**Background**

An electronics brand that sells online to beginners, schools and hobbyists wants a two-wheel robot car chassis: a rolling base with two driven wheels, steered by their difference in speed. Owners add their own cells, controller and sensors. It is a cheap product, and cracked, scratched or weak-running kits come back at the brand's cost. Volume is 20,000 a year.

**Goals**

- Carry 0.5 kg around the power switch, on dry indoor floors.
- Reach 0.6 m/s on the level and climb 1 in 10, both fully loaded, with 6 V at the motors.
- Turn on the spot within a 320 mm circle.
- Let the owner's optical forks read wheel travel in steps of 12 mm or finer.
- Take M3 screws for unknown boards, each movable by at least 25 mm.
- Be finished by the buyer with one screwdriver and no soldering.

**Constraints**

- Bare mass up to 300 g; assembled size up to 240 × 205 × 75 mm; at least 18 mm free height between the driven wheels.
- Supply: four AA cells, 6 V. Driver: 2 A for each motor.
- Wheels and drives must exchange with the common hobby pattern: shaft 5.4 mm with flats 3.7 mm apart, 8 mm long; two M3 cross screws 17.5 mm apart, 21.5 mm behind the shaft, through faces at most 19 mm apart.
- Openings: micro servo, 23 × 13 mm with 2.2 mm holes 30 mm apart; rocker switch, 14.5 × 9.5 mm with a notch 1 mm deep and 4 mm wide at each end.
- Withstand a 50 N hand on the switch, a 50 N thumb on a wheel's outer face, and a wheel held fast for a moment at the full 6 V.
- Survive a 0.8 m drop in its carton, and arrive unscratched.

# The design

## What the loads come to

Bare chassis and payload weigh at most 0.8 kg; at the 0.765 kg I expect, that is 7.5 N. A 1 in 10 ramp asks 0.75 N, and rolling resistance, taken as 5 %, another 0.38 N. Over two wheels of 34 mm radius that is 1.13 / 2 × 0.034 = 0.019 N m each.

The hand on the switch is harder on the structure. With the switch 85.8 mm from the tail, the axle at 130 and the caster touching the floor at 7.5, the wheels take 50 × 78.3 / 122.5 = 32 N, or 16 N each. Even if the car's whole weight rests on them too, that makes 20 N a wheel. I use 20 N below.

## Where the wheels go

| Choice | Taken | Alternative, and why it loses |
|---|---|---|
| Support | two driven wheels and a swivel caster | four driven wheels: two more drives and wheels add 124 g and save a 26 g caster, giving 363 g against 300 |
| Deck and wheels | wheels stand in side recesses | deck above the wheels: 68 + 3 gap + 3 sheet + 2.4 screw head = 76 mm, over 75 |
| Deck width | 149 mm, waisted to 116 | straight sides at 149: with the same 7 mm gap and 26 mm tyres, 215 mm, over 205 |
| Drive mount | aluminium block | 3 mm acrylic tab of equal length: 48 MPa beside its screw hole, too near the 70 that acrylic bears briefly; the block sees 18 |

The tyres stand 156 mm apart, centre to centre, and the caster swivels 110 mm behind the axle. The farthest point in a spin is the deck's tail corner: √(98² + 42.5²) + 32 = 139 mm, a 278 mm circle.

The deck's underside is 46.25 mm up. A bought 25 mm caster reaches 34.25 mm, and four 12 mm standoffs make up the rest.

## A deck for boards nobody has chosen

Ten cross slots, 33 × 3.5 mm, let an M3 screw move by 29.5 mm. A sixth pair, over the motors' necks, would leave a nut no room at the outer end, so I do without its two places for screws. More slots lie at the nose, with the servo window behind them. The switch and a 20 mm cable hole are on the centre line.

The openings cost strength. The strip beside a bracket is 45.7 mm wide, between a cross slot and the encoder opening, but the bracket's middle is only 11.25 mm from that opening. I count as much on its other side, 22.5 mm in all. If that carries one wheel's moment alone, it sees 20 × (78 − 29) = 980 N mm on 22.5 × 3² / 6 = 33.8 mm³, or 29 MPa. Slots over the motors' necks would leave 20.5 mm and 32 MPa. Acrylic bears about 70 MPa briefly, but cut edges and overtightened screws can start cracks. The encoder openings' inside corners are still drawn sharp, which raises the stress there; they must be rounded, and the peak worked out, before release.

## Hanging a drive from two screws

The wheel's load acts 39.9 mm outboard of the bracket's middle, a moment of 798 N mm. It also acts 21.5 mm ahead, which adds 430 N mm along the bracket's longer side. Two M3 screws seated at 0.12 N m clamp with about 0.12 / (0.2 × 0.003) = 200 N each. Over half the bracket's 5 mm thickness they resist 400 × 2.5 = 1,000 N mm, so at that clamp the bracket doesn't tip, though its inner edge begins to lift at a third of that. But the buyer tightens by feel, and acrylic creeps. Whether the 798 / 2.5 = 320 N needed over both screws lasts must be measured; if not, the bracket needs a thicker foot.

A thumb on the wheel also tries to slew the bracket. Clamping friction may not stop that, but the 3.1 mm deck holes do: 0.1 mm of clearance over an 8 mm pitch allows 0.7° of toe, or 1.6° with the thinnest standard thread, 2.87 mm. The wheels are therefore pressed on before the drives meet the deck.

## From 9,600 rpm to a walking pace

A 130-size brushed motor is cheap, and draws 1.5 A stalled at 6 V, within the driver's 2 A. One wheel turn is 214 mm, so any ratio above about 57:1 falls below 0.6 m/s. I take 48:1, which gives 200 rpm and 0.71 m/s free.

A crown gear turns the drive through a right angle, so the motor lies along the car. The stages are 24/8, 24/9, 20/10 and 27/9.

| At each wheel | Torque |
|---|---|
| Needed on the ramp | 0.019 N m |
| Running rating | 0.03 N m |
| Held fast at 6 V: 7.25 mN m × 48 × 0.9⁴ | 0.23 N m |

Held fast, the last mesh carries 230 / 8.1 = 28.4 N. With module 0.6, 3.6 mm of face and a form factor of 0.35, the root sees 28.4 / (0.6 × 3.6 × 0.35) = 38 MPa. Module 0.5 at the same radius and width would raise that to 45, so only this stage is coarser. Acetal and polyamide gears alternate, so no mesh runs on its own material.

The output shaft runs in moulded bores. The wheel's overhang puts 20 × 36.4 / 16.8 = 43 N on the outer one, or 4 MPa over 5.4 × 2 mm. Whether greased ABS bears that, and how fast it wears, isn't shown; a running trial must settle it.

## Counting wheel travel

A disc with 20 slots sits on each shaft's inner end: 214 / 20 = 10.7 mm a step. A cross-shaped deck opening admits the fork and leaves 2 mm at each face of the disc.

## Pieces at 20,000 kits a year

| Piece | Material | Process, and what it asks |
|---|---|---|
| Deck | acrylic | laser cut, film left on; flat, with no tool |
| Brackets | aluminium 6061-T6 | sawn from flat bar, drilled, tapped; plain block |
| Gear cases, lids | ABS | injection moulded; draft, even walls, cored posts |
| Pinions, second and output gears | acetal | injection moulded |
| Crown and third gears | PA6 | injection moulded |
| Straps | TPU | injection moulded; slides form the eyes |
| Rims, encoder discs | ABS | injection moulded |
| Tyres | natural rubber | pressed, stripped off a core |

At 40,000 a year, the drive parts should repay their moulds. Motors, caster, standoffs, screws, leads and clips are bought. So are the gear pins, which are 1.5 × 15.8 mm needle rollers.

## What we build and what the buyer builds

We press each pinion on its motor, fill and close the gearbox, push in the motor and hook the strap over it. Bracket, encoder disc and wheel follow. The leads are soldered on, with the right motor's pair swapped so that plus on red drives both wheels forward.

We also screw the four standoffs to the caster, as the buyer would need a 5 mm spanner to hold them. The buyer's screw drags a standoff round with up to 0.43 N m from a new locking patch and about 0.06 from the seated thread, 0.49 in all. Our caster screws, seated at 0.6 N m, clamp with 0.6 / (0.2 × 0.003) = 1,000 N. Friction on the plate's two faces then holds 1,000 × 0.15 × (2.1 + 2.25) = 650 N mm, or 0.65 N m. These screws are set in liquid locker, which cures before any acrylic comes near.

The buyer screws on two drives and the caster. The leads are stowed in stick-on clips under the deck, until the owner takes them up through the cable hole. A worn drive comes off with two screws.

## Verdicts

| Target | Result |
|---|---|
| 300 g | met: deck 79, gearmotors 60, wheels 64, caster 26, rest about 35, in all about 265 g |
| 240 × 205 × 75 mm | met: 210.5 × 182 × 68 with the caster trailing |
| 18 mm free height | met: 34 − 13 = 21 mm under the encoder discs |
| 320 mm turning circle | met: 278 mm |
| 0.5 kg, 1 in 10 | met on paper: 0.019 of 0.03 N m; grip to be tested |
| 0.6 m/s loaded | to be tested; about 0.69 expected at 6 V |
| 12 mm travel steps | met: 10.7 mm |
| M3 movement, 25 mm | met: 29.5 mm in all ten cross slots |
| Driver, 2 A | met when stalled, at 1.5 A; missed in a sudden reversal at speed, briefly (6 + 5.4) / 4 = 2.85 A, so our instructions must have the owner's program stop a wheel before reversing it, which the brand has yet to agree to |
| Exchange pattern, servo, switch | sizes met: shaft 5.4 with flats 3.7, 8 long; screws 17.5 apart, 21.5 behind it, mounting faces 18.8 mm apart; servo 23 × 13, 2.2 holes 30 apart; switch 14.5 × 9.5, notches 1 × 4; the grip of our drafted shafts and sockets on other makers' parts is to be tested |
| One screwdriver, no soldering | met: we fit the standoffs to the caster, for a little more labour, and they hold 0.65 N m against the 0.49 from the buyer's screws; no soldering is needed |
| 50 N on the switch | to be tested, once the encoder openings' corners are rounded; 29 MPa worked out, without the peak there |
| 50 N on a wheel | to be tested; may leave up to 1.6° of toe |
| Wheel held fast | to be tested; 38 MPa in the last mesh |
| 0.8 m drop, no scratches | to be tested, once the carton is drawn |
| Low cost | not costed; moulds, parts and labour must be priced first |

These weak spots stay open:

- A heavy load on the nose tips the car forward, so cells belong behind the axle, and our instructions must say so.
- A bipolar driver wastes voltage and may cut the held torque to about 0.09 N m, an estimate to be tested.
- A stalled motor makes 6 × 1.5 = 9 W of heat, and there is no fuse; the owner's switch is the only stop. A safe stall is therefore missed: each motor must get a resettable fuse in one lead, which costs a little speed. It has to carry the 0.26 A or so of a loaded climb, yet trip in a stall, which may draw only about 0.7 A behind a bipolar driver. A trial must settle its rating, and with that its size and place.
- The standard 17.5 mm screw pitch leaves less than 1 mm of gearbox wall outside each cross screw. If it cracks in the drop test, the case must grow taller there.
- The 3 mm hole beside each encoder opening lies close above the gearbox, so it takes a peg but no nut.

The model that follows doesn't have these fuses. Please don't release it until they are tested and fitted, as a stalled motor could burn a child.

design.py (build123d, millimetres) builds the pieces and their assembly, and ends with product, the parts list, where each made piece names the folder of its shop programs. Its other words: bodies: what moves as one, the first standing still; joins: how the copies of a body hold; joints: a tree, each at 0 in the pose drawn; couples: gears, screws, belts and cables; rolls: how it runs on the floor; cables: drawn only; order: each copy with the way it comes from, and how far; show: about six seconds of the product at work; along: threaded on before the wire is fixed; carries: the load of its use; yearly: how many are made in a year; spec: the ratings, loads, sizes and flows of such a product; drives: what moves each axis; tools: tool points with their payload. Part 1 of 2:

FILE: design.py
"""Two-wheel robot car chassis: an acrylic deck on two 48:1 gearmotors and a swivel caster."""

import math

from build123d import *


# Fits
DRAFT = 0.6  # degrees, on moulded walls
LEAN = math.tan(math.radians(DRAFT))
PRESS_FIT = 0.04  # all round and over the whole seat: wheel and disc on the output shaft
SLIP_FIT = 0.1  # pilots, pockets and rivets in their holes
RUN_FIT = 0.2  # in the caster and the plugs
GEAR_FIT, JOURNAL_FIT = 0.06, 0.12  # gears on their pins, output shaft in case and lid; the core pins are lapped to size
PIN_GRIP = 0.02  # the gear pins are tight at the foot of their sockets in the case
PIN_PLAY, PIN_SLOT_PLAY, PIN_FLOAT = 0.02, 0.25, 0.1  # in the lid: at the two pins that dowel it, along the slot of one, round the other pin
END_PLAY, LEAD_IN = 0.1, 0.3  # the play is at each end of a gear
M3, M3_PITCH, M3_CLEAR = 3, 0.5, 3.4  # ISO 273 medium, under the screw heads
M3_CLOSE = 3.1  # the brackets' screws bear on these holes, which stop each wheel's toe at 0.7 degrees

# Deck: x from the tail edge, y from the centre line
DECK_L, DECK_W, DECK_T = 205.5, 149, 3
TAIL_R, NOSE_R = 32, 30
WAIST_W = 116
RECESS_FROM, RECESS_TO = 37, 169.5
RECESS_R = (DECK_W - WAIST_W) / 2
SLOT_W = 3.5  # for M3 screws
CROSS_SLOT_X = (17.5, 41, 64, 72.3, 147)  # none over the motors' necks, where a nut has no room
CROSS_SLOT_Y, CROSS_SLOT_L = 34.7, 33
NOSE_SLOT_X, NOSE_SLOT_L = 197.5, 74
DIAGONAL_X, DIAGONAL_Y = 188.5, 57
DIAGONAL_L, DIAGONAL_ANGLE = 30, 47
SPARE_HOLES = ((6, 40, 3), (27, 64.5, 5), (140, 40, 3), (186, 25.5, 4))  # x, y to each side, diameter
SWITCH_X, SWITCH_WINDOW, SWITCH_NOTCHES = 85.8, (14.5, 9.5), (16.5, 4)  # for a miniature rocker switch
CABLE_HOLE_X, CABLE_HOLE_D = 143, 20
SERVO_X, SERVO_WINDOW = 171.5, (23, 13)  # for the body of an SG90 micro servo
SERVO_PITCH, SERVO_HOLE_D = 30, 2.2
WINDOW_X, WINDOW_Y, WINDOW = 165.7, 33.3, (9.5, 7.5)
WINDOW_PITCH, WINDOW_COUNT = 13.3, 3
ENCODER_Y = 32.5
DISC_OPENING, FORK_OPENING = (20.5, 7), (6.5, 15)  # for the disc, and across it for an optical fork

# Tyre
TYRE_R, TYRE_W = 34, 26
TYRE_CROWN, SHOULDER_R = 1.5, 3
SIDEWALL_R, SIDEWALL_DIP = 28.5, 1.1  # inside this radius the side wall falls toward the rim
TYRE_WALL, BEAD_W = 2.8, 2
BEAD_GRIP = 0.6  # the bore is moulded this much under the rim's radius and stretched on
TREAD_PITCHES, TREAD_DEPTH, SIPE_END_R = 28, 0.5, 29.7
RING_GROOVES, RING_DEPTH = ((0, 1), (3.9, 0.8), (9.4, 0.7)), 0.7  # distance from the middle, width
TREAD_GROOVES = (  # slash, hook and shoulder sipe of one pitch: (along the tread, from the middle)
    ((-3.9, 1.7), (-3.3, 1.7), (-1.6, 3.9), (0.4, 9.4), (-0.6, 11), (0.1, 12), (0.1, 14), (-0.7, 14), (-0.7, 12), (-1.5, 11), (-0.6, 9.4), (-2.7, 3.9)),
    ((0.3, 6.1), (2.3, 6.1), (4.3, 11), (3.4, 12), (3.4, 14), (2.6, 14), (2.6, 12), (3.4, 11), (1.8, 6.9), (0.6, 6.9)),
    ((1, 11), (1.7, 11), (1.7, 14), (1, 14)),
)

# Rim: z along the axle, outward from its inner face
RIM_R, RIM_W, RIM_EDGE_R = 26.7, 25, 0.5
LIP_R, LIP_ROUND = 23.5, 1.2
BARREL_R, BARREL_BORE_R = 25.3, 23.7
FLANGE_T, FLANGE_SLOPE = 1.3, 0.4
LEDGE_R, LEDGE_WALL_R, LEDGE_Z, LEDGE_T = 20.5, 22.5, 19.4, 1.6
SPOKES, SPOKE_R, SPOKE_Z = 5, 21.5, 23
SPOKE_TIP_W, SPOKE_TAPER, SPOKE_ROOT_R = 6, 16, 3
SPOKE_FALL, SPOKE_EDGE_R = 0.5, 0.6  # the face falls from the dish to the tips
SPOKE_T, SPOKE_FOOT_T = 2, 1.5
DISH_R, DISH_FLOOR_R, DISH_Z, DISH_ROUND = 9, 7, 18.8, 1
DISH_T, DISH_WALL = 1.7, 1.2
CAP_R, CAP_Z = 4.3, 21.3
STUDS, STUD_ANGLE = 4, 20
STUD_D, STUD_CIRCLE_R, STUD_Z = 1.4, 6.7, 20.6
RIB_T, RIB_Z = 1, 14.5
HUB_R, HUB_OUT, SOCKET_DEPTH = 4.4, 5, 8
SHORT_DRAFT = 0.2  # by which the short walls of rim and caster wheel lean

# Gearbox, TT pattern: origin on the output shaft, x to the nose, z along the shaft toward the lid
CASE_NOSE, CASE_BACK = 11, -27
CASE_H, CASE_W = 22.5, 18.8
CASE_R, CASE_BACK_R, CASE_EDGE_R = 4, 0.8, 0.4
CASE_WALL, CASE_FLOOR, LID_FLOOR, SEAM_Z = 1.2, 1.4, 1.9, 7
CASE_ROOT_R, CASE_CORNER_R, PEDESTAL_ROOT_R = CASE_WALL / 2, 0.8, 0.4  # inside: at the floors, between walls and posts, at the pedestals
POCKET_X, POCKET_Y, POCKET, POCKET_R = -24.95, 8.75, (1.4, 2.3), 0.65  # cores out each back corner
NECK_END, NECK_D, NECK_W = -38.7, 22.3, 17.5
LUG_X, LUG_L, LUG_W = -32, 2.5, 4.5
LUG_H, LUG_LAND = 2, 0.6
HOOK_L, HOOK_THROAT = 1, 1.15  # the lug's lip, which reaches over the end of the strap
TAB_L, TAB_W, TAB_T, TAB_R, TAB_HOLE_D = 5, 5, 2.6, 1, 2
NUB_X, NUB_D, NUB_H = -11, 4, 2
MOUNT_X, MOUNT_PITCH = -21.5, 17.5  # the TT pitch, which leaves a thin outer wall
MOUNT_HOLE_D, MOUNT_CLEAR_D, MOUNT_BOSS_D = 3.1, 3.2, 5.2  # in the case; in lid and bracket; boss
LID_SCREW_PAIRS = ((-24.2, 5.4), (7.9, 8.1))  # x, y to each side; the front pair takes the wheel's thrust
LID_SCREW_D, LID_SCREW_L, LID_PILOT_D, LID_HOLE_D = 1.7, 6, 1.25, 1.9
LID_BOSS_D, LID_PAD_D, LID_SINK_D, LID_SINK = 4, 5, 3.5, 1.45
POST_CORE_D, POST_CORE_L = 1.7, 9.2
PIN_D, PIN_L = 1.5, 15.8  # a needle roller to DIN 5402-3, length h13: never longer than this
PIN_Z, PIN_SEAT, PIN_ROOM = -7.2, 3, 0.2  # floor and seat of its socket in the case; room over its end in the lid
PIN_BOSS_D, LID_PIN_BOSS_D = 3.6, (3.6, 3.4, 3.4)  # in the lid: over the crown, second and third gear
THRUST_RING_D, THRUST_RING_T = 8, 1  # the crown gear's back runs on it, so that its teeth can't tip away
SHAFT_D, SHAFT_FLATS, SHAFT_L = 5.4, 3.7, 37
SHAFT_BORE_D, SHAFT_WEB, COLLAR_D, BUSH_D = 2, 1.4, 7, 8.2
GEAR_ROOM, CROWN_ROOM = 0.3, 0.2

# Gear train, in silicone grease: 24/8 x 24/9 x 20/10 x 27/9 = 48. Gears that pass over each other stand 0.3 apart.
# Every mesh keeps a contact ratio of 1.1 to 1.2 with its play taken up; a wheel that is held fast puts under 40 MPa into the roots.
STAGES = ((8, 24), (9, 24), (10, 20), (9, 27))  # teeth of pinion and wheel
MODULES = (0.5, 0.5, 0.5, 0.6)  # the last stage is coarser, for a wheel that is held fast
SHIFTS = (0.3, 0.3, 0.2, 0.3)
PRESSURE_ANGLE, BACKLASH, TIP_RELIEF = 20, 0.1, 0.05
PINION_FOOT, WHEEL_FOOT = 0.25, 0.45  # height of the round root, in modules
RATIOS = [wheel / pinion for pinion, wheel in STAGES]
CENTRES = [module * sum(teeth) / 2 for module, teeth in zip(MODULES, STAGES)]
CROWN_X, SECOND_ANGLE = -17.5, 24  # the crown gear's pin, and the direction from it to the second
CROWN_Z = (-4, -2.8, 0.5)  # underside, wheel's top, pinion's top
SECOND_Z = (-1.3, 0.2, 3.4)
THIRD_Z = (0.5, 3.4, 7.3)
OUTPUT_Z = (3.7, 7.3)
OUTPUT_WELL_R, OUTPUT_WEB = 5.6, 1.8  # the wheel is cored between collar and rim
CROWN_R, CROWN_PLAY = 6.75, 0.04  # the disc, and the gap under it, which the tooth force closes
CROWN_TOOTH_H, CROWN_FOOT_H, CROWN_FOOT_FLARE = 1.15, 0.3, 0.05
CROWN_SECTIONS = ((5.6, 0.3, 0.6), (6, 0.36, 1), (6.7, 0.25, 1.33))  # a face tooth: radius, width at the tip and at the foot of the flank
PINION_X, PINION_L, PINION_GRIP = -26.2, 4.7, 0.03  # the grip strains the acetal by 1.5 %
PINION_HUB_D, PINION_HUB_L = 5.4, 1.6  # a closed ring behind the teeth

# Motor, 130 size: origin on its front face, x along the shaft
MOTOR_X = -28.2
MOTOR_D, MOTOR_FLATS, MOTOR_L, CAN_L = 20, 15, 25, 19
CAP_EDGE_R, REAR_BOSS_D, REAR_BOSS_L = 2.5, 10, 2
VENT_X, VENT_W, VENT_PITCH = -16, 2, 3.6  # in the inboard flat
LANCE_X, LANCE, LANCE_PITCH = -13, (1.8, 0.8), 6.4  # the magnets' stops
STAKE_X, STAKE_D, DENT = -18, 1.5, 0.25  # the stakes that hold the cap; the depth of stakes and stops
CAN_WALL, CAN_EDGE_R, CAP_WALL, CAP_SPIGOT = 0.5, 1, 1.2, 1.5
FRONT_BOSS_D, FRONT_BOSS_L = 6, 1.6
KEY_W, KEY_L = 3, 1.5
ROTOR_SHAFT_D, ROTOR_SHAFT_OUT, ROTOR_SHAFT_L = 2, 6.7, 34.7
ROTOR_FLAT = 1.6  # across the D-cut end, which is as long as the pinion
ROTOR_PLAY, THRUST_T = 0.05, 1
CORE_D, CORE_X, CORE_L, CORE_HUB_D = 12.6, -8.5, 8, 4
POLES, POLE_W, SHOE_T, POLE_GAP = 3, 2, 1, 2
COIL_FROM, COIL_TO, COIL_T = 2.2, 4.6, 1.5
MAGNET_L, MAGNET_W, AIR_GAP = 12, 11, 0.3
COMMUTATOR_D, COMMUTATOR_X, COMMUTATOR_L, SEGMENT_GAP = 3.6, -20.5, 6.4, 0.3
TAG_X, TAG_Y, TAG_TOP = -21.5, 5.5, 11
TAG_W, TAG_T, TAG_HOLE_D = 2, 0.3, 1
BRUSH_ROOT, BRUSH_TIP = 5.3, 1

# Strap
STRAP_T, STRAP_W = 1, 9  # Shore 90 A
STRAP_RING_D = 14
SHORT_AT_EYE, SHORT_AT_CAP = 0.6, 0.5  # it is moulded short by both, and stretched on: each leg draws the motor in with about 9 N
PAD_FROM, PAD_TO, PAD_W = -39.8, -29.8, 12
PAD_R, PAD_STEP = 1.5, 0.5
EYE_L, EYE_W, EYE_CORNER_R = 5, 5.2, 0.3

# Bracket
BRACKET_PITCH = 8
BRACKET_L, BRACKET_T = 14, 5
BRACKET_TOP = 12.25  # above the axle, so that the upper nut's corners clear the deck
BRACKET_H = BRACKET_TOP + CASE_H / 2
TAP_DEPTH, PILOT_DEPTH, MOUTH = 6.5, 8.5, 0.2

# Encoder disc
DISC_D, DISC_T = 26, 3
DISC_SLOTS, DISC_SLOT_R = 20, 9.6
DISC_SLOT_L, DISC_SLOT_W = 3.6, 1.4
DISC_HUB_D, DISC_RIM, DISC_RECESS = 10, 1, 0.5
DISC_SLEEVE_D = 7.6

# Caster, one inch, bought: the wheel trails to -x
CASTER_X, CASTER_HOLES = 20, (24, 30)
STANDOFF_L, STANDOFF_AF = 12, 5
CASTER_T = 1  # sheet of plate and fork
PLATE, PLATE_R, PLATE_HOLE_D = (32, 38), 4, 3.4
PLATE_WAIST_R, PLATE_WAIST = 22, 2
BALL_D, BALLS, RACE_R = 2.5, 16, 7.5  # the upper row carries the load
LOWER_BALLS, LOWER_RACE_R, RETAINER_T = 10, 4.6, 0.8  # the lower row keeps the fork from tilting
GROOVE_R, GROOVE_DEPTH, GROOVE_BLEND = 1.4, 0.6, 1.5
FORK_R, FORK_W, FORK_NECK_R, FORK_EDGE_R = 12, 17, 4, 2.5
TRAIL, AXLE_D, LEG_END_R, LEG_END_ARC = 12.5, 3, 4.5, (45, 192)
SKIRT_H, SKIRT_X, SKIRT_R = 4.5, 1, 6
KING_D, KING_TAIL_D = 5, 4
KING_HEAD_D, KING_HEAD_H, KING_EDGE = 8, 1.5, 0.5
KING_SET_D, KING_SET_H = 6, 1
AXLE_HEAD_D, AXLE_HEAD_H, AXLE_ROLL, AXLE_BORE_D, AXLE_BORE_L = 6, 0.9, 0.5, 2, 3  # semi-tubular rivet
ROLLER_D, ROLLER_W, ROLLER_CROWN, ROLLER_EDGE_R = 25, 13, 1, 1
ROLLER_HUB_D, ROLLER_HUB_W, ROLLER_WELL_R, ROLLER_WEB = 7.5, 14.4, 9.5, 2.6

# Motor leads, their clips and plugs
LEAD_D, LEAD_Y, LEAD_PITCH, LEAD_SWEEP = 1.2, 13.2, 1.3, 3
PLUG_X, PLUG_DROP = 187, 2.4
PLUG, PLUG_PITCH, PLUG_KEY = (7.5, 5.7, 4.1), 2.5, 0.8  # JST XH
CLIP_X, CLIP_PAD, CLIP_T, CLIP_L = (106, 177), 10, 1, 4
CLIP_EYE, CLIP_MOUTH = (3.2, LEAD_D), 0.7

# Places in the product
AXLE_X, AXLE_Z, GEARBOX_Y = 130, TYRE_R, 50
RIGHT_ANGLE, LEFT_ANGLE = 5, -15
DECK_Z = AXLE_Z + BRACKET_TOP
DECK_TOP = DECK_Z + DECK_T
SIDE_Z = CASE_W / 2
INNER_Z, LID_Z = SIDE_Z - CASE_FLOOR, SIDE_Z - LID_FLOOR
FLATS_Z = SHAFT_L / 2 - SOCKET_DEPTH
DISC_SLEEVE_L = GEARBOX_Y - ENCODER_Y - DISC_T / 2 - FLATS_Z
STRAP_BACK = MOTOR_X - MOTOR_L + SHORT_AT_CAP
BUSH_Z = OUTPUT_Z[1] + END_PLAY
BRACKET_X, BRACKET_Y = AXLE_X + MOUNT_X, GEARBOX_Y - SIDE_Z - BRACKET_T / 2
PLATE_Z = DECK_Z - STANDOFF_L - CASTER_T
BALL_Z = PLATE_Z + GROOVE_DEPTH - BALL_D / 2
FORK_Z = BALL_Z - BALL_D / 2 + GROOVE_DEPTH
LOWER_BALL_Z = FORK_Z - CASTER_T - BALL_D / 2
RETAINER_Z = LOWER_BALL_Z - BALL_D / 2 - RETAINER_T
ROLLER_Z = ROLLER_D / 2
BOTTOM = (Align.CENTER, Align.CENTER, Align.MIN)
TOP = (Align.CENTER, Align.CENTER, Align.MAX)


def polar(r, degrees):
    return Vector(r, 0).rotate(Axis.Z, degrees)


def bearing(a, b):
    """Direction from a to b in degrees."""
    return math.degrees(math.atan2(b.Y - a.Y, b.X - a.X))


def corners(sketch, *points):
    """The corners of a sketch that lie at these points."""
    return [sketch.vertices().sort_by_distance(point)[0] for point in points]


def third_pin():
    """The third gear stands at its centre distances from the second gear and from the output."""
    span = SECOND_AT.length
    spread = math.acos((span**2 + CENTRES[3] ** 2 - CENTRES[2] ** 2) / (2 * span * CENTRES[3]))
    return polar(CENTRES[3], bearing(OUTPUT_AT, SECOND_AT) + math.degrees(spread))


OUTPUT_AT, CROWN_AT = Vector(0, 0), Vector(CROWN_X, 0)
SECOND_AT = CROWN_AT + polar(CENTRES[1], SECOND_ANGLE)
THIRD_AT = third_pin()
PINS = (  # place, top of the pedestal in the case, underside of the boss in the lid
    (CROWN_AT, CROWN_Z[0] - CROWN_PLAY, CROWN_Z[2] + 2 * END_PLAY - CROWN_PLAY),
    (SECOND_AT, SECOND_Z[0] - END_PLAY, SECOND_Z[2] + END_PLAY),
    (THIRD_AT, THIRD_Z[0] - END_PLAY, THIRD_Z[2] + END_PLAY),
)
MOUNTS = [(MOUNT_X, side * MOUNT_PITCH / 2) for side in (1, -1)]
LID_SCREWS = [(x, side * y) for x, y in LID_SCREW_PAIRS for side in (1, -1)]


def along_x(x):
    return Plane.YZ.offset(x)


def two_flats(d, flats):
    """A circle with two flats that run along x."""
    with BuildSketch() as section:
        Circle(d / 2)
        Rectangle(d + 1, flats, mode=Mode.INTERSECT)
    return section.sketch


def post(at, d, z_top, z_foot):
    """A drafted round post, d across at its free end z_top."""
    with BuildPart() as boss:
        with BuildSketch(Plane.XY.offset(z_top)):
            with Locations(at):
                Circle(d / 2)
        extrude(amount=z_foot - z_top, taper=-DRAFT)
    return boss.part


def shaft_socket():
    """The mouth of a socket for the TT gearmotor's shaft, 5.4 with flats 3.7. Socket and shaft have the same draft."""
    return two_flats(SHAFT_D - PRESS_FIT, SHAFT_FLATS - PRESS_FIT)


# ---------------------------------------------------------------- deck and bracket


def make_deck():
    with BuildPart() as deck:
        with BuildSketch() as plan:
            Rectangle(DECK_L, DECK_W, align=(Align.MIN, Align.CENTER))
            fillet(plan.vertices().group_by(Axis.X)[0], TAIL_R)
            fillet(plan.vertices().group_by(Axis.X)[-1], NOSE_R)
            with Locations(((RECESS_FROM + RECESS_TO) / 2, 0)), GridLocations(0, DECK_W, 1, 2):
                SlotOverall(RECESS_TO - RECESS_FROM, 2 * RECESS_R, mode=Mode.SUBTRACT)
        extrude(amount=DECK_T)
        with BuildSketch():  # openings on the centre line
            with Locations((SWITCH_X, 0)):
                Rectangle(*SWITCH_WINDOW)
                Rectangle(*SWITCH_NOTCHES)
            with Locations((CABLE_HOLE_X, 0)):
                Circle(CABLE_HOLE_D / 2)
            with Locations((SERVO_X, 0)):
                Rectangle(*SERVO_WINDOW)
                with GridLocations(SERVO_PITCH, 0, 2, 1):
                    Circle(SERVO_HOLE_D / 2)
            with Locations((NOSE_SLOT_X, 0)):
                SlotOverall(NOSE_SLOT_L, SLOT_W, rotation=90)
            with Locations((CASTER_X, 0)), GridLocations(*CASTER_HOLES, 2, 2):
                Circle(M3_CLEAR / 2)
        extrude(amount=DECK_T, mode=Mode.SUBTRACT)
        with BuildSketch():  # openings to each side
            with Locations([(x, CROSS_SLOT_Y) for x in CROSS_SLOT_X]):
                SlotOverall(CROSS_SLOT_L, SLOT_W, rotation=90)
            with Locations((DIAGONAL_X, DIAGONAL_Y)):
                SlotOverall(DIAGONAL_L, SLOT_W, rotation=-DIAGONAL_ANGLE)
            with Locations((WINDOW_X, WINDOW_Y)), GridLocations(0, WINDOW_PITCH, 1, WINDOW_COUNT):
                Rectangle(*WINDOW)
            with Locations((AXLE_X, ENCODER_Y)):
                Rectangle(*DISC_OPENING)
                Rectangle(*FORK_OPENING)
            with Locations((BRACKET_X, BRACKET_Y)), GridLocations(BRACKET_PITCH, 0, 2, 1):
                Circle(M3_CLOSE / 2)
            for x, y, d in SPARE_HOLES:
                with Locations((x, y)):
                    Circle(d / 2)
            mirror(about=Plane.XZ)
        extrude(amount=DECK_T, mode=Mode.SUBTRACT)
    return deck.part


def make_bracket():
    """Origin in the middle of the face that bears on the deck."""
    with BuildPart() as bracket:
        Box(BRACKET_L, BRACKET_T, BRACKET_H, align=TOP)
        with GridLocations(BRACKET_PITCH, 0, 2, 1):
            CounterSinkHole(M3 / 2, M3 / 2 + MOUTH, TAP_DEPTH, 90)
            Hole((M3 - M3_PITCH) / 2, PILOT_DEPTH)
        with BuildSketch(Plane.XZ):
            with Locations((0, -BRACKET_TOP)), GridLocations(0, MOUNT_PITCH, 1, 2):
                Circle(MOUNT_CLEAR_D / 2)
        extrude(amount=BRACKET_T, both=True, mode=Mode.SUBTRACT)
    return bracket.part


# ---------------------------------------------------------------- wheel


def tyre_outline(inset):
    """The tyre's full section down to the axle, less inset all round: x is the radius."""
    r, half = TYRE_R - inset, TYRE_W / 2 - inset
    with BuildSketch() as section:
        with BuildLine():
            ThreePointArc((r - TYRE_CROWN, -half), (r, 0), (r - TYRE_CROWN, half))
            Polyline((r - TYRE_CROWN, half), (0, half), (0, -half), (r - TYRE_CROWN, -half))
        make_face()
        fillet(section.vertices().group_by(Axis.X)[-1], SHOULDER_R - inset / 2)
    return section.sketch


def tread_pitch():
    """The grooves of one pitch, on the +y side of the tyre."""
    floor = tyre_outline(TREAD_DEPTH)
    with BuildPart() as grooves:
        with BuildSketch(Plane.XZ.offset(-TYRE_R - 1)):
            for groove in TREAD_GROOVES:
                Polygon(*groove, align=None)
            mirror(about=Plane.XZ)
        extrude(amount=TYRE_R + 1 - SIPE_END_R)
        with BuildSketch(Plane.XZ):
            add(floor)
        revolve(axis=Axis.Z, mode=Mode.SUBTRACT)
    return grooves.part


def tyre_carcass():
    """The hollow tyre with its ring grooves; z = 0 is the middle of the tread."""
    outside, floor, inside = tyre_outline(0), tyre_outline(RING_DEPTH), tyre_outline(TYRE_WALL)
    flange, seat, lip = RIM_W / 2 - FLANGE_T, BARREL_R - BEAD_GRIP, RIM_R - BEAD_GRIP
    with BuildSketch() as rings:
        for z, width in RING_GROOVES:
            with Locations([(TYRE_R, at) for at in {z, -z}]):
                Rectangle(2 * TYRE_WALL, width)
        add(floor, mode=Mode.SUBTRACT)
    with BuildSketch() as wheel_room:
        Polygon((0, 0), (seat, 0), (seat, flange - FLANGE_SLOPE), (lip, flange), (lip, TYRE_W / 2 - SIDEWALL_DIP),
                (SIDEWALL_R, TYRE_W / 2), (SIDEWALL_R, TYRE_W), (0, TYRE_W), align=None)
        mirror(about=Plane.XZ)
    with BuildSketch() as hollow:
        bead = flange - FLANGE_SLOPE - BEAD_W
        Polygon((0, -bead), (RIM_R, -bead), (TYRE_R, -TYRE_W / 2), (TYRE_R, TYRE_W / 2), (RIM_R, bead), (0, bead), align=None)
        add(inside, mode=Mode.INTERSECT)
    with BuildPart() as carcass:
        with BuildSketch(Plane.XZ):
            add(outside)
            for room in (rings, wheel_room, hollow):
                add(room.sketch, mode=Mode.SUBTRACT)
        revolve(axis=Axis.Z)
    return carcass.part


def make_tyre():
    carcass, pitch = tyre_carcass(), tread_pitch()
    with BuildPart() as tyre:
        add(carcass)
        with PolarLocations(0, TREAD_PITCHES):
            add(pitch, mode=Mode.SUBTRACT)
    return tyre.part


def spider():
    """Hub, dished centre and the five spokes, whose tips turn down onto the ledge."""
    slope, sector = math.tan(math.radians(SPOKE_TAPER)), 180 / SPOKES
    root_x = (SPOKE_TIP_W / 2 + SPOKE_R * slope) / (math.tan(math.radians(sector)) + slope)
    tip = SPOKE_TIP_W / 2 - (RIM_R - SPOKE_R) * slope
    root = polar(root_x / math.cos(math.radians(sector)), sector)
    star = [point.rotate(Axis.Z, 2 * sector * k) for k in range(SPOKES) for point in (Vector(RIM_R, -tip), Vector(RIM_R, tip), root)]
    under, back, foot = SPOKE_Z - SPOKE_T, DISH_Z - DISH_T, SPOKE_R - SPOKE_FOOT_T
    hub = [(HUB_R, -HUB_OUT), (HUB_R + (back + HUB_OUT) * LEAN, back)]
    behind = [(DISH_FLOOR_R + DISH_WALL, back), (DISH_R + DISH_WALL, under), (foot - SHORT_DRAFT, under - SPOKE_FALL)]
    tips = [(foot, LEDGE_Z - LEDGE_T), (SPOKE_R + SHORT_DRAFT, LEDGE_Z - LEDGE_T), (SPOKE_R, SPOKE_Z - SPOKE_FALL)]
    dish = [(DISH_R, SPOKE_Z), (DISH_FLOOR_R, DISH_Z)]
    cap = [(CAP_R + SHORT_DRAFT, DISH_Z), (CAP_R, CAP_Z)]
    with BuildPart() as spokes:
        with BuildSketch(Plane.XZ) as section:
            Polygon((0, -HUB_OUT), *hub, *behind, *tips, *dish, *cap, (0, CAP_Z), align=None)
            fillet(corners(section, *dish, hub[1], *behind[:2]), DISH_ROUND)
            fillet(corners(section, cap[1], hub[0], behind[2]), SPOKE_EDGE_R)
        revolve(axis=Axis.Z)
        with BuildSketch() as plan:
            Polygon(*star, align=None)
            fillet(corners(plan, *star[2::3]), SPOKE_ROOT_R)
        extrude(amount=RIM_W, both=True, mode=Mode.INTERSECT)
        face = spokes.faces().filter_by(lambda f: f.bounding_box().min.Z > SPOKE_Z - SPOKE_T / 2).sort_by(SortBy.AREA)[-1]
        fillet([edge for edge in face.edges() if Vector(edge.position_at(0.5).X, edge.position_at(0.5).Y).length > DISH_R + DISH_WALL], SPOKE_EDGE_R)
    return spokes.part


def make_rim():
    spokes, socket = spider(), shaft_socket()
    ledge_back, in_ledge, in_spoke, in_dish = LEDGE_Z - LEDGE_T, LEDGE_Z - LEDGE_T / 2, SPOKE_Z - SPOKE_T, DISH_Z - DISH_T / 2
    in_barrel, in_foot = (BARREL_R + BARREL_BORE_R) / 2, SPOKE_R - SPOKE_FOOT_T / 2
    with BuildPart() as rim:
        with BuildSketch(Plane.XY.offset(RIB_Z)):  # a rib behind each spoke
            with PolarLocations(HUB_R / 2, SPOKES):
                Rectangle(BARREL_R, RIB_T, align=(Align.MIN, Align.CENTER))
        extrude(amount=SPOKE_Z - RIB_Z, taper=-DRAFT)
        with BuildSketch(Plane.XZ):
            Polygon((0, 0), (in_barrel, 0), (in_barrel, in_ledge), (in_foot, in_ledge), (in_foot, in_spoke), (DISH_R + DISH_WALL / 2, in_spoke + SPOKE_FALL),
                    (DISH_FLOOR_R + DISH_WALL / 2, in_dish), (0, in_dish), align=None)
        revolve(axis=Axis.Z, mode=Mode.INTERSECT)
        add(spokes)
        with BuildSketch(Plane.XZ) as barrel:  # tyre seat between two flanges, lip and ledge
            seat = [(RIM_R, FLANGE_T), (BARREL_R, FLANGE_T + FLANGE_SLOPE), (BARREL_R, RIM_W - FLANGE_T - FLANGE_SLOPE), (RIM_R, RIM_W - FLANGE_T)]
            ledge = [(LEDGE_WALL_R, LEDGE_Z), (LEDGE_R + SHORT_DRAFT / 2, LEDGE_Z), (LEDGE_R, ledge_back), (BARREL_BORE_R - 1.5 * ledge_back * LEAN, ledge_back)]
            Polygon((BARREL_BORE_R, 0), (RIM_R, 0), *seat, (RIM_R, RIM_W), (LIP_R, RIM_W), *ledge, align=None)
            fillet(corners(barrel, (LIP_R, RIM_W), (BARREL_BORE_R, 0)), LIP_ROUND)
            fillet(corners(barrel, (RIM_R, RIM_W), (RIM_R, 0), ledge[0], ledge[-1]), RIM_EDGE_R)
        revolve(axis=Axis.Z)
        with Locations((0, 0, in_dish)), PolarLocations(STUD_CIRCLE_R, STUDS, STUD_ANGLE):
            Cone(STUD_D / 2, (STUD_D - SHORT_DRAFT) / 2, STUD_Z - in_dish, align=BOTTOM)
        with BuildSketch(Plane.XY.offset(-HUB_OUT)):  # the socket grips the whole shaft end, stops on its shoulder, and cores the hub up to the cap
            add(socket)
        extrude(amount=DISH_Z + HUB_OUT, taper=DRAFT, mode=Mode.SUBTRACT)
        chamfer(rim.faces().sort_by(Axis.Z)[0].inner_wires()[0].edges(), LEAD_IN)
    return rim.part


def make_encoder_disc():
    """Its sleeve stops on the shaft's shoulder, with the disc in the middle of the deck's opening."""
    socket, sleeve = shaft_socket(), post((0, 0), DISC_SLEEVE_D, -DISC_SLEEVE_L, 0)
    with BuildPart() as disc:
        Cylinder(DISC_D / 2, DISC_T, align=BOTTOM)
        add(sleeve)
        extrude(Pos(Z=-DISC_SLEEVE_L) * socket, DISC_SLEEVE_L + DISC_T, taper=DRAFT, mode=Mode.SUBTRACT)
        chamfer(disc.faces().sort_by(Axis.Z)[0].inner_wires()[0].edges(), LEAD_IN)
        with BuildSketch(Plane.XY, Plane.XY.offset(DISC_T)):
            Circle(DISC_D / 2 - DISC_RIM)
            Circle(DISC_HUB_D / 2, mode=Mode.SUBTRACT)
        extrude(amount=DISC_RECESS, both=True, mode=Mode.SUBTRACT)
        with BuildSketch():
            with PolarLocations(DISC_SLOT_R, DISC_SLOTS):
                SlotOverall(DISC_SLOT_L, DISC_SLOT_W)
        extrude(amount=DISC_T, mode=Mode.SUBTRACT)
    return disc.part


# ---------------------------------------------------------------- gears


def gear_outline(stage, pinion):
    """Involute teeth, the first on +x. Pinions are shifted out and wheels in; each carries half of the backlash."""
    teeth, shift = (STAGES[stage][0], SHIFTS[stage]) if pinion else (STAGES[stage][1], -SHIFTS[stage])
    module, angle = MODULES[stage], math.radians(PRESSURE_ANGLE)
    pitch_r = module * teeth / 2
    base_r, root_r = pitch_r * math.cos(angle), pitch_r - module * (1.25 - shift)
    tip_r = pitch_r + module * (1 + shift) - (TIP_RELIEF if pinion else 0)
    thickness = module * (math.pi / 2 + 2 * shift * math.tan(angle)) - BACKLASH / 2

    def flank(r, tooth, side):
        roll = math.acos(min(1, base_r / r))
        half = thickness / (2 * pitch_r) + math.tan(angle) - angle - math.tan(roll) + roll
        return polar(r, 360 * tooth / teeth + side * math.degrees(half))

    foot_r = root_r + module * (PINION_FOOT if pinion else WHEEL_FOOT)
    radii = [foot_r, *[base_r + (tip_r - base_r) * (k / 4) ** 1.5 for k in range(5)]]
    with BuildSketch() as outline:
        with BuildLine():
            for k in range(teeth):
                Spline([flank(r, k, -1) for r in radii])
                Line(flank(tip_r, k, -1), flank(tip_r, k, 1))
                Spline([flank(r, k, 1) for r in radii])
                ThreePointArc(flank(foot_r, k, 1), polar(root_r, 360 * (k + 0.5) / teeth), flank(foot_r, k + 1, -1))
        make_face()
    return outline.sketch


def make_pinion():
    """The flat of the motor's shaft drives it, and the flat's end stops it."""
    teeth = gear_outline(0, True)
    with BuildPart() as pinion:
        Cylinder(PINION_HUB_D / 2, PINION_HUB_L, align=BOTTOM)
        extrude(Pos(Z=PINION_HUB_L) * teeth, PINION_L - PINION_HUB_L)
        with BuildSketch():
            Circle((ROTOR_SHAFT_D - PINION_GRIP) / 2)
            with Locations((0, ROTOR_FLAT - (ROTOR_SHAFT_D + PINION_GRIP) / 2)):
                Rectangle(ROTOR_SHAFT_D, ROTOR_SHAFT_D, align=(Align.CENTER, Align.MIN), mode=Mode.SUBTRACT)
        extrude(amount=PINION_L, mode=Mode.SUBTRACT)
        chamfer(pinion.faces().sort_by(Axis.Z)[0].inner_wires()[0].edges(), LEAD_IN / 2)
    return pinion.part


def crown_tooth():
    """A face gear's tooth on +x: its flanks lean further with the radius, as the pinion's involute asks."""
    face = CROWN_Z[1]
    with BuildPart() as tooth:
        for r, tip, foot in CROWN_SECTIONS:
            side = [(foot / 2 + CROWN_FOOT_FLARE, face), (foot / 2, face + CROWN_FOOT_H), (tip / 2, face + CROWN_TOOTH_H)]
            with BuildSketch(along_x(r)):
                Polygon(*side, *[(-y, z) for y, z in reversed(side)], align=None)
        loft(ruled=True)
    return tooth.part


def make_crown_gear():
    under, face, top = CROWN_Z
    teeth, tooth = gear_outline(1, True), crown_tooth()
    with BuildPart() as gear:
        with Locations((0, 0, under)):
            Cylinder(CROWN_R, face - under, align=BOTTOM)
        with PolarLocations(0, STAGES[0][1]):
            add(tooth)
        extrude(Pos(Z=face) * teeth, top - face)
        with Locations(Location((0, 0, under), (180, 0, 0))):
            CounterSinkHole((PIN_D + GEAR_FIT) / 2, (PIN_D + GEAR_FIT + LEAD_IN) / 2, top - under, 90)
    return gear.part


def cluster_gear(stage, levels):
    """The wheel of one stage under the pinion of the next."""
    under, face, top = levels
    wheel, pinion = gear_outline(stage, False), gear_outline(stage + 1, True)
    with BuildPart() as gear:
        extrude(Pos(Z=under) * wheel, face - under)
        extrude(Pos(Z=face) * pinion, top - face)
        with Locations(Location((0, 0, under), (180, 0, 0))):
            CounterSinkHole((PIN_D + GEAR_FIT) / 2, (PIN_D + GEAR_FIT + LEAD_IN) / 2, top - under, 90)
    return gear.part


def make_second_gear():
    return cluster_gear(1, SECOND_Z)


def make_third_gear():
    return cluster_gear(2, THIRD_Z)


def make_output_gear():
    """Gear and double-ended shaft in one."""
    teeth, end = gear_outline(3, False), two_flats(SHAFT_D, SHAFT_FLATS)
    collar = OUTPUT_Z[1]
    with BuildPart() as gear:
        extrude(Pos(Z=FLATS_Z) * end, SOCKET_DEPTH, taper=DRAFT)
        chamfer(gear.edges().group_by(Axis.Z)[-1], LEAD_IN)
        mirror(about=Plane.XY)
        Cylinder(SHAFT_D / 2, 2 * FLATS_Z)
        extrude(Pos(Z=OUTPUT_Z[0]) * teeth, OUTPUT_Z[1] - OUTPUT_Z[0])
        with BuildSketch(Plane.XY.offset(OUTPUT_Z[0])):
            Circle(OUTPUT_WELL_R)
        extrude(amount=collar - OUTPUT_WEB - OUTPUT_Z[0], taper=DRAFT, mode=Mode.SUBTRACT)
        with BuildSketch(Plane.XY.offset(collar)):
            Circle(COLLAR_D / 2)
        extrude(amount=-2 * collar, taper=DRAFT)
        with BuildSketch(Plane.XZ):  # cored from both ends
            Polygon((0, SHAFT_WEB / 2), (SHAFT_BORE_D / 2 - SHAFT_L / 2 * LEAN, SHAFT_WEB / 2), (SHAFT_BORE_D / 2, SHAFT_L / 2), (0, SHAFT_L / 2), align=None)
            mirror(about=Plane.XZ)
        revolve(axis=Axis.Z, mode=Mode.SUBTRACT)
    return gear.part


# ---------------------------------------------------------------- gear case, lid and strap


def case_outline(inset):
    with BuildSketch() as outline:
        with Locations(((CASE_NOSE + CASE_BACK) / 2, 0)):
            Rectangle(CASE_NOSE - CASE_BACK - 2 * inset, CASE_H - 2 * inset)
        fillet(outline.vertices().group_by(Axis.X)[-1], CASE_R - inset)
        fillet(outline.vertices().group_by(Axis.X)[0], CASE_BACK_R)
    return outline.sketch


def case_floor():
    """The floor of the room for the gears, between the walls and the screws' posts, with a pocket in each back corner."""
    lean = (SEAM_Z + INNER_Z) * LEAN
    inside = case_outline(CASE_WALL + lean)
    with BuildSketch() as floor:
        add(inside)
        for places, d in ((MOUNTS, MOUNT_BOSS_D), (LID_SCREWS, LID_BOSS_D)):
            with Locations(places):
                Circle(d / 2 + lean, mode=Mode.SUBTRACT)
        add(floor.faces().sort_by(SortBy.AREA)[-1], mode=Mode.REPLACE)
        fillet(floor.vertices(), CASE_CORNER_R)
        with Locations([(POCKET_X, side * POCKET_Y) for side in (1, -1)]):
            RectangleRounded(*POCKET, POCKET_R)
    return floor.sketch


def case_room():
    """The room for the gears, round the pedestals that stand in it. Walls, posts and pedestals have round roots."""
    floor, crown_seat = case_floor(), PINS[0][1]
    with BuildPart() as pedestals:
        with BuildSketch(Plane.XY.offset(crown_seat)):
            with Locations(CROWN_AT):
                Circle(THRUST_RING_D / 2)
                Circle(THRUST_RING_D / 2 - THRUST_RING_T, mode=Mode.SUBTRACT)
        extrude(amount=-SIDE_Z - crown_seat, taper=-DRAFT)
        add([post(at, PIN_BOSS_D, seat, -SIDE_Z) for at, seat, _ in PINS])
        add(post(OUTPUT_AT, BUSH_D, -BUSH_Z, -SIDE_Z))
    with BuildPart() as room:
        extrude(Pos(Z=-INNER_Z) * floor, SEAM_Z + INNER_Z, taper=-DRAFT)
        fillet(room.edges().group_by(Axis.Z)[0], CASE_ROOT_R)
        add(pedestals.part, mode=Mode.SUBTRACT)
        fillet(room.edges(Select.NEW).group_by(Axis.Z)[0], PEDESTAL_ROOT_R)
        with BuildSketch(Plane.XY.offset(CROWN_Z[0] - GEAR_ROOM)):  # the crown gear goes in past the posts
            with Locations(CROWN_AT):
                Circle(CROWN_R + CROWN_ROOM)
                Circle(THRUST_RING_D / 2 + THRUST_RING_T, mode=Mode.SUBTRACT)
        extrude(amount=SEAM_Z - CROWN_Z[0] + GEAR_ROOM, taper=-DRAFT)
        with BuildSketch(Plane.XY.offset(SECOND_Z[0] - GEAR_ROOM)):  # the second gear runs past half of the third's pedestal
            with Locations(SECOND_AT):
                Circle(CENTRES[2])
                Circle(PIN_BOSS_D, mode=Mode.SUBTRACT)
            with Locations(THIRD_AT):
                Circle(PIN_BOSS_D, mode=Mode.INTERSECT)
        extrude(amount=SEAM_Z - SECOND_Z[0] + GEAR_ROOM)
    return room.part


def make_gear_case():
    outside, room = case_outline(0), case_room()
    neck, pocket = two_flats(NECK_D, NECK_W), two_flats(MOTOR_D + SLIP_FIT, MOTOR_FLATS + SLIP_FIT)
    with BuildPart() as case:
        extrude(outside, SEAM_Z, taper=DRAFT)
        extrude(outside, -SIDE_Z, taper=DRAFT)
        fillet(case.edges().group_by(Axis.Z)[0], CASE_EDGE_R)
        with BuildSketch(along_x(NECK_END)):
            add(neck)
        extrude(amount=CASE_BACK - NECK_END)
        with BuildSketch(along_x(CASE_BACK)):  # below the seam the neck runs into the drafted back wall
            add(neck)
            with Locations((0, SEAM_Z)):
                Rectangle(NECK_D + 1, CASE_W, align=(Align.CENTER, Align.MAX), mode=Mode.INTERSECT)
        extrude(amount=CASE_WALL / 2)
        with BuildSketch(Plane.XZ):  # hooks for the strap, ramped toward the motor
            flat, lip = NECK_W / 2, LUG_X + HOOK_L
            Polygon((LUG_X - LUG_L, flat), (LUG_X, flat), (LUG_X, flat + HOOK_THROAT), (lip, flat + HOOK_THROAT), (lip, flat + LUG_H), (LUG_X - LUG_LAND, flat + LUG_H), align=None)
            mirror(about=Plane.XZ)
        extrude(amount=LUG_W / 2, both=True)
        with BuildSketch():  # nose tab
            with Locations((CASE_NOSE, 0)):
                RectangleRounded(2 * TAB_L, TAB_W, TAB_R)
            with Locations((CASE_NOSE + TAB_L / 2, 0)):
                Circle(TAB_HOLE_D / 2, mode=Mode.SUBTRACT)
            with Locations((CASE_NOSE - CASE_WALL / 2, 0)):
                Rectangle(2 * TAB_L, 2 * TAB_W, align=(Align.MAX, Align.CENTER), mode=Mode.SUBTRACT)
        extrude(amount=TAB_T / 2, both=True)
        add(room, mode=Mode.SUBTRACT)
        with BuildSketch(along_x(MOTOR_X)):  # pocket and pilot for a 130 motor
            add(pocket)
        extrude(amount=NECK_END - MOTOR_X, taper=-DRAFT, mode=Mode.SUBTRACT)
        fillet(case.edges(Select.LAST).group_by(Axis.X)[-1], CASE_ROOT_R)
        with BuildSketch(along_x(MOTOR_X)):
            Circle((FRONT_BOSS_D + SLIP_FIT) / 2)
        extrude(amount=CASE_BACK + CASE_WALL + GEAR_ROOM - MOTOR_X, mode=Mode.SUBTRACT)
        with BuildSketch():  # TT mounting holes for M3, drafted from the middle
            with Locations(MOUNTS):
                Circle(MOUNT_HOLE_D / 2)
        extrude(amount=CASE_W, both=True, taper=-DRAFT, mode=Mode.SUBTRACT)
        with BuildSketch(Plane.XY.offset(PIN_Z + PIN_SEAT)) as sockets:  # for the pins: a straight seat, and a drafted lead-in above it
            with Locations([at for at, *_ in PINS]):
                Circle((PIN_D - PIN_GRIP) / 2)
        extrude(amount=-PIN_SEAT, mode=Mode.SUBTRACT)
        extrude(sockets.sketch, PIN_L, taper=-DRAFT, mode=Mode.SUBTRACT)
        with BuildSketch(Plane.XY.offset(-SIDE_Z)):  # the posts are cored from outside
            with Locations(LID_SCREWS):
                Circle(POST_CORE_D / 2)
        extrude(amount=POST_CORE_L, taper=DRAFT, mode=Mode.SUBTRACT)
        with BuildSketch(Plane.XY.offset(SEAM_Z - LID_SCREW_L)):  # drafted pilots for the lid's screws
            with Locations(LID_SCREWS):
                Circle(LID_PILOT_D / 2)
        extrude(amount=LID_SCREW_L, taper=-DRAFT, mode=Mode.SUBTRACT)
        with Locations((0, 0, SEAM_Z)), Locations(LID_SCREWS):
            CounterSinkHole(LID_PILOT_D / 2, LID_SCREW_D / 2, LEAD_IN, 90)
        with Locations((0, 0, -BUSH_Z)):
            CounterSinkHole((SHAFT_D + JOURNAL_FIT) / 2, (SHAFT_D + JOURNAL_FIT + LEAD_IN) / 2, SIDE_Z, 90)
    return case.part


def lid_sockets():
    """The third gear's pin, which bears most, locates the lid; the crown gear's clocks it, in a slot that points at that pin; the second gear's has room."""
    with BuildSketch() as crown:
        SlotOverall(PIN_D + PIN_SLOT_PLAY, PIN_D + PIN_PLAY, rotation=bearing(CROWN_AT, THIRD_AT))
    with BuildSketch() as second:
        Circle((PIN_D + PIN_FLOAT) / 2)
    with BuildSketch() as third:
        Circle((PIN_D + PIN_PLAY) / 2)
    return crown.sketch, second.sketch, third.sketch


def make_gear_lid():
    outside, inside, sockets = case_outline(SEAM_Z * LEAN), case_outline(CASE_WALL), lid_sockets()
    bosses = [post(at, d, mouth, LID_Z) for (at, _, mouth), d in zip(PINS, LID_PIN_BOSS_D)] + [post(OUTPUT_AT, BUSH_D, BUSH_Z, LID_Z)]
    with BuildPart() as lid:
        extrude(Pos(Z=SEAM_Z) * outside, SIDE_Z - SEAM_Z, taper=DRAFT)
        fillet(lid.edges().group_by(Axis.Z)[-1], CASE_EDGE_R)
        with BuildSketch(Plane.XY.offset(SEAM_Z)):  # hollow, but for the pads that bear on the case's posts
            add(inside)
            for places, d in ((MOUNTS, MOUNT_BOSS_D), (LID_SCREWS, LID_PAD_D)):
                with Locations(places):
                    Circle(d / 2, mode=Mode.SUBTRACT)
        extrude(amount=LID_Z - SEAM_Z, mode=Mode.SUBTRACT)
        add(bosses)
        with Locations((NUB_X, 0, SIDE_Z)):
            Cone(NUB_D / 2, (NUB_D - SHORT_DRAFT) / 2, NUB_H, align=BOTTOM)
        with Locations((0, 0, SIDE_Z)):
            with Locations(MOUNTS):
                Hole(MOUNT_CLEAR_D / 2)
            with Locations(LID_SCREWS):
                CounterBoreHole(LID_HOLE_D / 2, LID_SINK_D / 2, LID_SINK)
        with Locations(Location((0, 0, BUSH_Z), (180, 0, 0))):
            CounterSinkHole((SHAFT_D + JOURNAL_FIT) / 2, (SHAFT_D + JOURNAL_FIT + LEAD_IN) / 2, SIDE_Z, 90)
        for (at, _, mouth), socket in zip(PINS, sockets):
            extrude(Pos(at.X, at.Y, mouth) * socket, PIN_Z + PIN_L + PIN_ROOM - mouth, mode=Mode.SUBTRACT)
            chamfer(lid.edges(Select.LAST).group_by(Axis.Z)[0], LEAD_IN / 2)
    return lid.part


def strap_inside():
    """What the taut strap encloses: it lies round the motor's cap, runs straight to the neck's end, and on along the neck's flats."""
    back, neck = STRAP_BACK, NECK_W / 2
    corner = MOTOR_FLATS / 2 - CAP_EDGE_R * (neck - MOTOR_FLATS / 2) / (NECK_END - back - CAP_EDGE_R)
    with BuildSketch() as inside:
        Polygon((back, -corner), (NECK_END, -neck), (0, -neck), (0, neck), (NECK_END, neck), (back, corner), align=None)
        fillet(inside.vertices().group_by(Axis.X)[0], CAP_EDGE_R)
    return inside.sketch


def make_strap():
    """A U with a ring for the motor's rear boss, and an eye at each end."""
    back, inside = STRAP_BACK, strap_inside()
    behind = back - 2 * STRAP_T
    with BuildPart() as strap:
        with BuildSketch(Plane.XZ):
            add(inside)
            offset(amount=STRAP_T, kind=Kind.INTERSECTION)
            add(inside, mode=Mode.SUBTRACT)
        extrude(amount=STRAP_RING_D / 2, both=True)
        with BuildSketch() as plan:
            Polygon((behind, 0), (PAD_TO, 0), (PAD_TO, PAD_W / 2), (PAD_FROM, PAD_W / 2 - (PAD_TO - PAD_FROM) * LEAN), (PAD_FROM - PAD_STEP, STRAP_W / 2),
                    (behind, STRAP_W / 2 - (PAD_FROM - behind) * LEAN), align=None)
            mirror(about=Plane.XZ)
            fillet(plan.vertices().group_by(Axis.X)[-1], PAD_R)
            with Locations((LUG_X - SHORT_AT_EYE - EYE_L / 2, 0)):
                RectangleRounded(EYE_L, EYE_W, EYE_CORNER_R, mode=Mode.SUBTRACT)
        extrude(amount=CASE_W, both=True, mode=Mode.INTERSECT)
        with BuildSketch(along_x(back)):
            Circle(STRAP_RING_D / 2)
            Rectangle(2 * STRAP_RING_D, MOTOR_FLATS - 2 * CAP_EDGE_R, mode=Mode.INTERSECT)
        extrude(amount=-STRAP_T)
        with BuildSketch(along_x(back)):
            Circle(REAR_BOSS_D / 2 + SLIP_FIT)
        extrude(amount=2 * STRAP_T, both=True, mode=Mode.SUBTRACT)
    return strap.part


# ---------------------------------------------------------------- 130 motor, bought


def make_motor_can():
    outside, inside = two_flats(MOTOR_D, MOTOR_FLATS), two_flats(MOTOR_D - 2 * CAN_WALL, MOTOR_FLATS - 2 * CAN_WALL)
    with BuildPart() as can:
        extrude(along_x(0) * outside, -CAN_L)
        fillet(can.edges().group_by(Axis.X)[-1], CAN_EDGE_R)
        extrude(along_x(-CAN_WALL) * inside, -CAN_L, mode=Mode.SUBTRACT)
        with Locations(along_x(0)):
            Cylinder(FRONT_BOSS_D / 2, FRONT_BOSS_L, align=BOTTOM)
        with Locations(along_x(FRONT_BOSS_L)):
            Hole(FRONT_BOSS_D / 2 - CAN_WALL)
        with Locations((-CAN_L, 0, 0)):  # notches that key the end cap
            Box(2 * KEY_L, MOTOR_D + 1, KEY_W, mode=Mode.SUBTRACT)
        with BuildSketch(Plane.XY.offset(MOTOR_FLATS / 2), Plane.XY.offset(-MOTOR_FLATS / 2)):  # stakes and magnet stops in both flats
            with Locations((STAKE_X, 0)):
                Circle(STAKE_D / 2)
            with Locations((LANCE_X, 0)), GridLocations(0, LANCE_PITCH, 1, 2):
                SlotOverall(*LANCE)
        extrude(amount=DENT, both=True, mode=Mode.SUBTRACT)
        with Locations((VENT_X, 0, 0)), GridLocations(0, VENT_PITCH, 1, 2):  # vents beside the tags
            Box(VENT_W, VENT_W, MOTOR_FLATS, align=BOTTOM, mode=Mode.SUBTRACT)
    return can.part

def make_motor_bush():
    with BuildPart() as bush:
        with BuildSketch(along_x(FRONT_BOSS_L)):
            Circle(FRONT_BOSS_D / 2 - CAN_WALL)
            Circle((ROTOR_SHAFT_D + ROTOR_PLAY) / 2, mode=Mode.SUBTRACT)
        extrude(amount=-FRONT_BOSS_L - CAN_WALL)
    return bush.part


def make_motor_magnet():
    with BuildPart() as magnet:
        with BuildSketch(along_x(CORE_X)):
            Circle(MOTOR_D / 2 - CAN_WALL)
            Circle(CORE_D / 2 + AIR_GAP, mode=Mode.SUBTRACT)
            Rectangle(MOTOR_D, MAGNET_W, align=(Align.MIN, Align.CENTER), mode=Mode.INTERSECT)
        extrude(amount=MAGNET_L / 2, both=True)
    return magnet.part


def make_motor_brush():
    """Solder tag and leaf brush in one strip."""
    touch, root = COMMUTATOR_D / 2, BRUSH_ROOT
    with BuildPart() as brush:
        with BuildSketch(along_x(0)):
            Polygon((touch, -BRUSH_TIP), (touch + TAG_T, -BRUSH_TIP), (touch + TAG_T, BRUSH_TIP), (TAG_Y + TAG_T / 2, root - TAG_T / 2),
                    (TAG_Y + TAG_T / 2, TAG_TOP), (TAG_Y - TAG_T / 2, TAG_TOP), (TAG_Y - TAG_T / 2, root), (touch, BRUSH_TIP + TAG_T / 2), align=None)
        extrude(amount=TAG_W / 2, both=True)
        with Locations(Plane.XZ), Locations((0, TAG_TOP - TAG_W / 2)):
            Hole(TAG_HOLE_D / 2)
    return brush.part


def make_motor_cap():
    outside, spigot = two_flats(MOTOR_D, MOTOR_FLATS), two_flats(MOTOR_D - 2 * CAN_WALL, MOTOR_FLATS - 2 * CAN_WALL)
    inside = two_flats(MOTOR_D - 2 * CAP_WALL, MOTOR_FLATS - 2 * CAP_WALL)
    with BuildPart() as cap:
        extrude(along_x(-CAN_L) * outside, CAN_L - MOTOR_L)
        fillet(cap.edges().group_by(Axis.X)[0], CAP_EDGE_R)
        extrude(along_x(-CAN_L) * spigot, CAP_SPIGOT)
        with BuildSketch(along_x(-CAN_L)):  # keys
            add(outside)
            Rectangle(MOTOR_D + 1, KEY_W, mode=Mode.INTERSECT)
        extrude(amount=KEY_L)
        extrude(along_x(CAP_WALL - MOTOR_L) * inside, MOTOR_L, mode=Mode.SUBTRACT)
        with Locations(along_x(-MOTOR_L)):
            Cylinder(REAR_BOSS_D / 2, REAR_BOSS_L, align=TOP)
        chamfer(cap.edges().group_by(Axis.X)[0], LEAD_IN)
        with Locations(along_x(0)):
            Hole((ROTOR_SHAFT_D + ROTOR_PLAY) / 2, ROTOR_SHAFT_L)
        with Locations((TAG_X, 0, 0)), GridLocations(0, 2 * TAG_Y, 1, 2):
            Box(TAG_W, TAG_T, TAG_TOP, align=BOTTOM, mode=Mode.SUBTRACT)
    return cap.part


def make_motor_rotor():
    """D-cut shaft, thrust collar and three-pole core."""
    with BuildPart() as rotor:
        with BuildSketch(along_x(CORE_X)):
            Circle(CORE_D / 2)
            Circle(CORE_D / 2 - SHOE_T, mode=Mode.SUBTRACT)
            with PolarLocations(CORE_D / 2, POLES, 180 / POLES):
                Rectangle(4 * SHOE_T, POLE_GAP, mode=Mode.SUBTRACT)
            with PolarLocations(0, POLES):
                Rectangle(CORE_D / 2 - SHOE_T / 2, POLE_W, align=(Align.MIN, Align.CENTER))
            Circle(CORE_HUB_D / 2)
        extrude(amount=CORE_L / 2, both=True)
        with Locations(along_x(ROTOR_SHAFT_OUT)):
            Cylinder(ROTOR_SHAFT_D / 2, ROTOR_SHAFT_L, align=TOP)
        chamfer(rotor.edges().group_by(Axis.X)[0] + rotor.edges().group_by(Axis.X)[-1], LEAD_IN)
        with Locations((PINION_X - MOTOR_X, ROTOR_FLAT - ROTOR_SHAFT_D / 2, 0)):
            Box(PINION_L, ROTOR_SHAFT_D, ROTOR_SHAFT_D, align=(Align.MIN, Align.MIN, Align.CENTER), mode=Mode.SUBTRACT)
        with Locations(along_x(-CAN_WALL - 2 * ROTOR_PLAY)):
            Cylinder(CORE_HUB_D / 2, THRUST_T, align=TOP)
    return rotor.part


def make_motor_coil():
    with BuildPart() as coil:
        with BuildSketch(Plane.XZ.offset(-COIL_FROM)):
            with Locations((CORE_X, 0)):
                RectangleRounded(CORE_L + 2 * COIL_T, POLE_W + 2 * COIL_T, COIL_T)
                Rectangle(CORE_L, POLE_W, mode=Mode.SUBTRACT)
        extrude(amount=COIL_FROM - COIL_TO)
    return coil.part


def make_motor_commutator():
    with BuildPart() as commutator:
        with BuildSketch(along_x(COMMUTATOR_X)):
            Circle(COMMUTATOR_D / 2)
            Circle(ROTOR_SHAFT_D / 2, mode=Mode.SUBTRACT)
            with PolarLocations(COMMUTATOR_D / 2, POLES):
                Rectangle(2 * SEGMENT_GAP, SEGMENT_GAP, mode=Mode.SUBTRACT)
        extrude(amount=COMMUTATOR_L / 2, both=True)
    return commutator.part


# ---------------------------------------------------------------- caster, bought


def race(depth):
    """A ring groove for the balls, from z = 0 up; at depth CASTER_T, the bead that it raises on the sheet's back."""
    trough, blend = GROOVE_R + depth, GROOVE_BLEND - depth
    sweep = math.acos(1 - GROOVE_DEPTH / (GROOVE_R + GROOVE_BLEND))
    half = (GROOVE_R + GROOVE_BLEND) * math.sin(sweep)
    x, z = trough * math.sin(sweep), depth + blend * (1 - math.cos(sweep))
    with BuildPart() as ring:
        with BuildSketch(Plane.XZ):
            with BuildLine():
                TangentArc((RACE_R - half, depth), (RACE_R - x, z), tangent=(1, 0))
                ThreePointArc((RACE_R - x, z), (RACE_R, depth + GROOVE_DEPTH), (RACE_R + x, z))
                TangentArc((RACE_R + half, depth), (RACE_R + x, z), tangent=(-1, 0))
                Line((RACE_R - half, depth), (RACE_R + half, depth))
            make_face()
        revolve(axis=Axis.Z)
    return ring.part


def make_caster_plate():
    """z = 0 is its underside."""
    bead, groove = race(CASTER_T), race(0)
    with BuildPart() as plate:
        with BuildSketch():
            RectangleRounded(*PLATE, PLATE_R)
            with GridLocations(0, PLATE[1] + 2 * (PLATE_WAIST_R - PLATE_WAIST), 1, 2):
                Circle(PLATE_WAIST_R, mode=Mode.SUBTRACT)
            Circle((KING_TAIL_D + SLIP_FIT) / 2, mode=Mode.SUBTRACT)
            with GridLocations(*CASTER_HOLES, 2, 2):
                Circle(PLATE_HOLE_D / 2, mode=Mode.SUBTRACT)
        extrude(amount=CASTER_T)
        add(bead)
        add(groove, mode=Mode.SUBTRACT)
    return plate.part


def fork_form(depth, length, height):
    """All that lies within the fork's outer face (depth 0) or inner face (depth CASTER_T). The fork is drawn legs up, z = 0 on its ball side."""
    groove = race(depth)
    with BuildPart() as form:
        with BuildSketch(Plane.XY.offset(depth)) as plan:
            Circle(FORK_R - depth)
            Rectangle(length, FORK_W - 2 * depth, align=(Align.MAX, Align.CENTER))
            fillet(corners(plan, (-FORK_R / 2, FORK_W / 2), (-FORK_R / 2, -FORK_W / 2)), FORK_NECK_R + depth)
        extrude(amount=height - depth)
        fillet(form.edges().group_by(Axis.Z)[0].sort_by(Axis.X)[1:], FORK_EDGE_R - depth)
        add(groove, mode=Mode.SUBTRACT)
    return form.part


def make_caster_fork():
    axle = FORK_Z - ROLLER_Z
    outer, inner = fork_form(0, 2 * TRAIL, 2 * axle), fork_form(CASTER_T, 3 * TRAIL, 3 * axle)
    with BuildPart() as fork:
        add(outer)
        add(inner, mode=Mode.SUBTRACT)
        with BuildSketch(Plane.XZ) as side:
            front, rear = (Vector(-TRAIL, axle) + polar(LEG_END_R, angle) for angle in LEG_END_ARC)
            with BuildLine():
                ThreePointArc(front, (-TRAIL, axle + LEG_END_R), rear)
                Polyline(rear, (-TRAIL, 0), (FORK_R + 1, 0), (FORK_R + 1, SKIRT_H), (SKIRT_X, SKIRT_H), front)
            make_face()
            fillet(corners(side, (SKIRT_X, SKIRT_H)), SKIRT_R)
            with Locations((-TRAIL, axle)):
                Circle((AXLE_D + SLIP_FIT) / 2, mode=Mode.SUBTRACT)
        extrude(amount=FORK_R + 1, both=True, mode=Mode.INTERSECT)
        Hole((KING_D + RUN_FIT) / 2)
    return fork.part


def make_caster_retainer():
    """The cup for the lower row of balls; z = 0 is its underside."""
    rim, top = LOWER_RACE_R + GROOVE_R + RETAINER_T, GROOVE_R + RETAINER_T
    with BuildPart() as cup:
        with BuildSketch(Plane.XZ) as section:
            Polygon((KING_D / 2, 0), (rim, 0), (rim, top), (KING_D / 2, top), align=None)
            fillet(corners(section, (rim, 0)), GROOVE_R + GROOVE_DEPTH)
            with Locations((LOWER_RACE_R, top)):
                Circle(GROOVE_R, mode=Mode.SUBTRACT)
        revolve(axis=Axis.Z)
    return cup.part
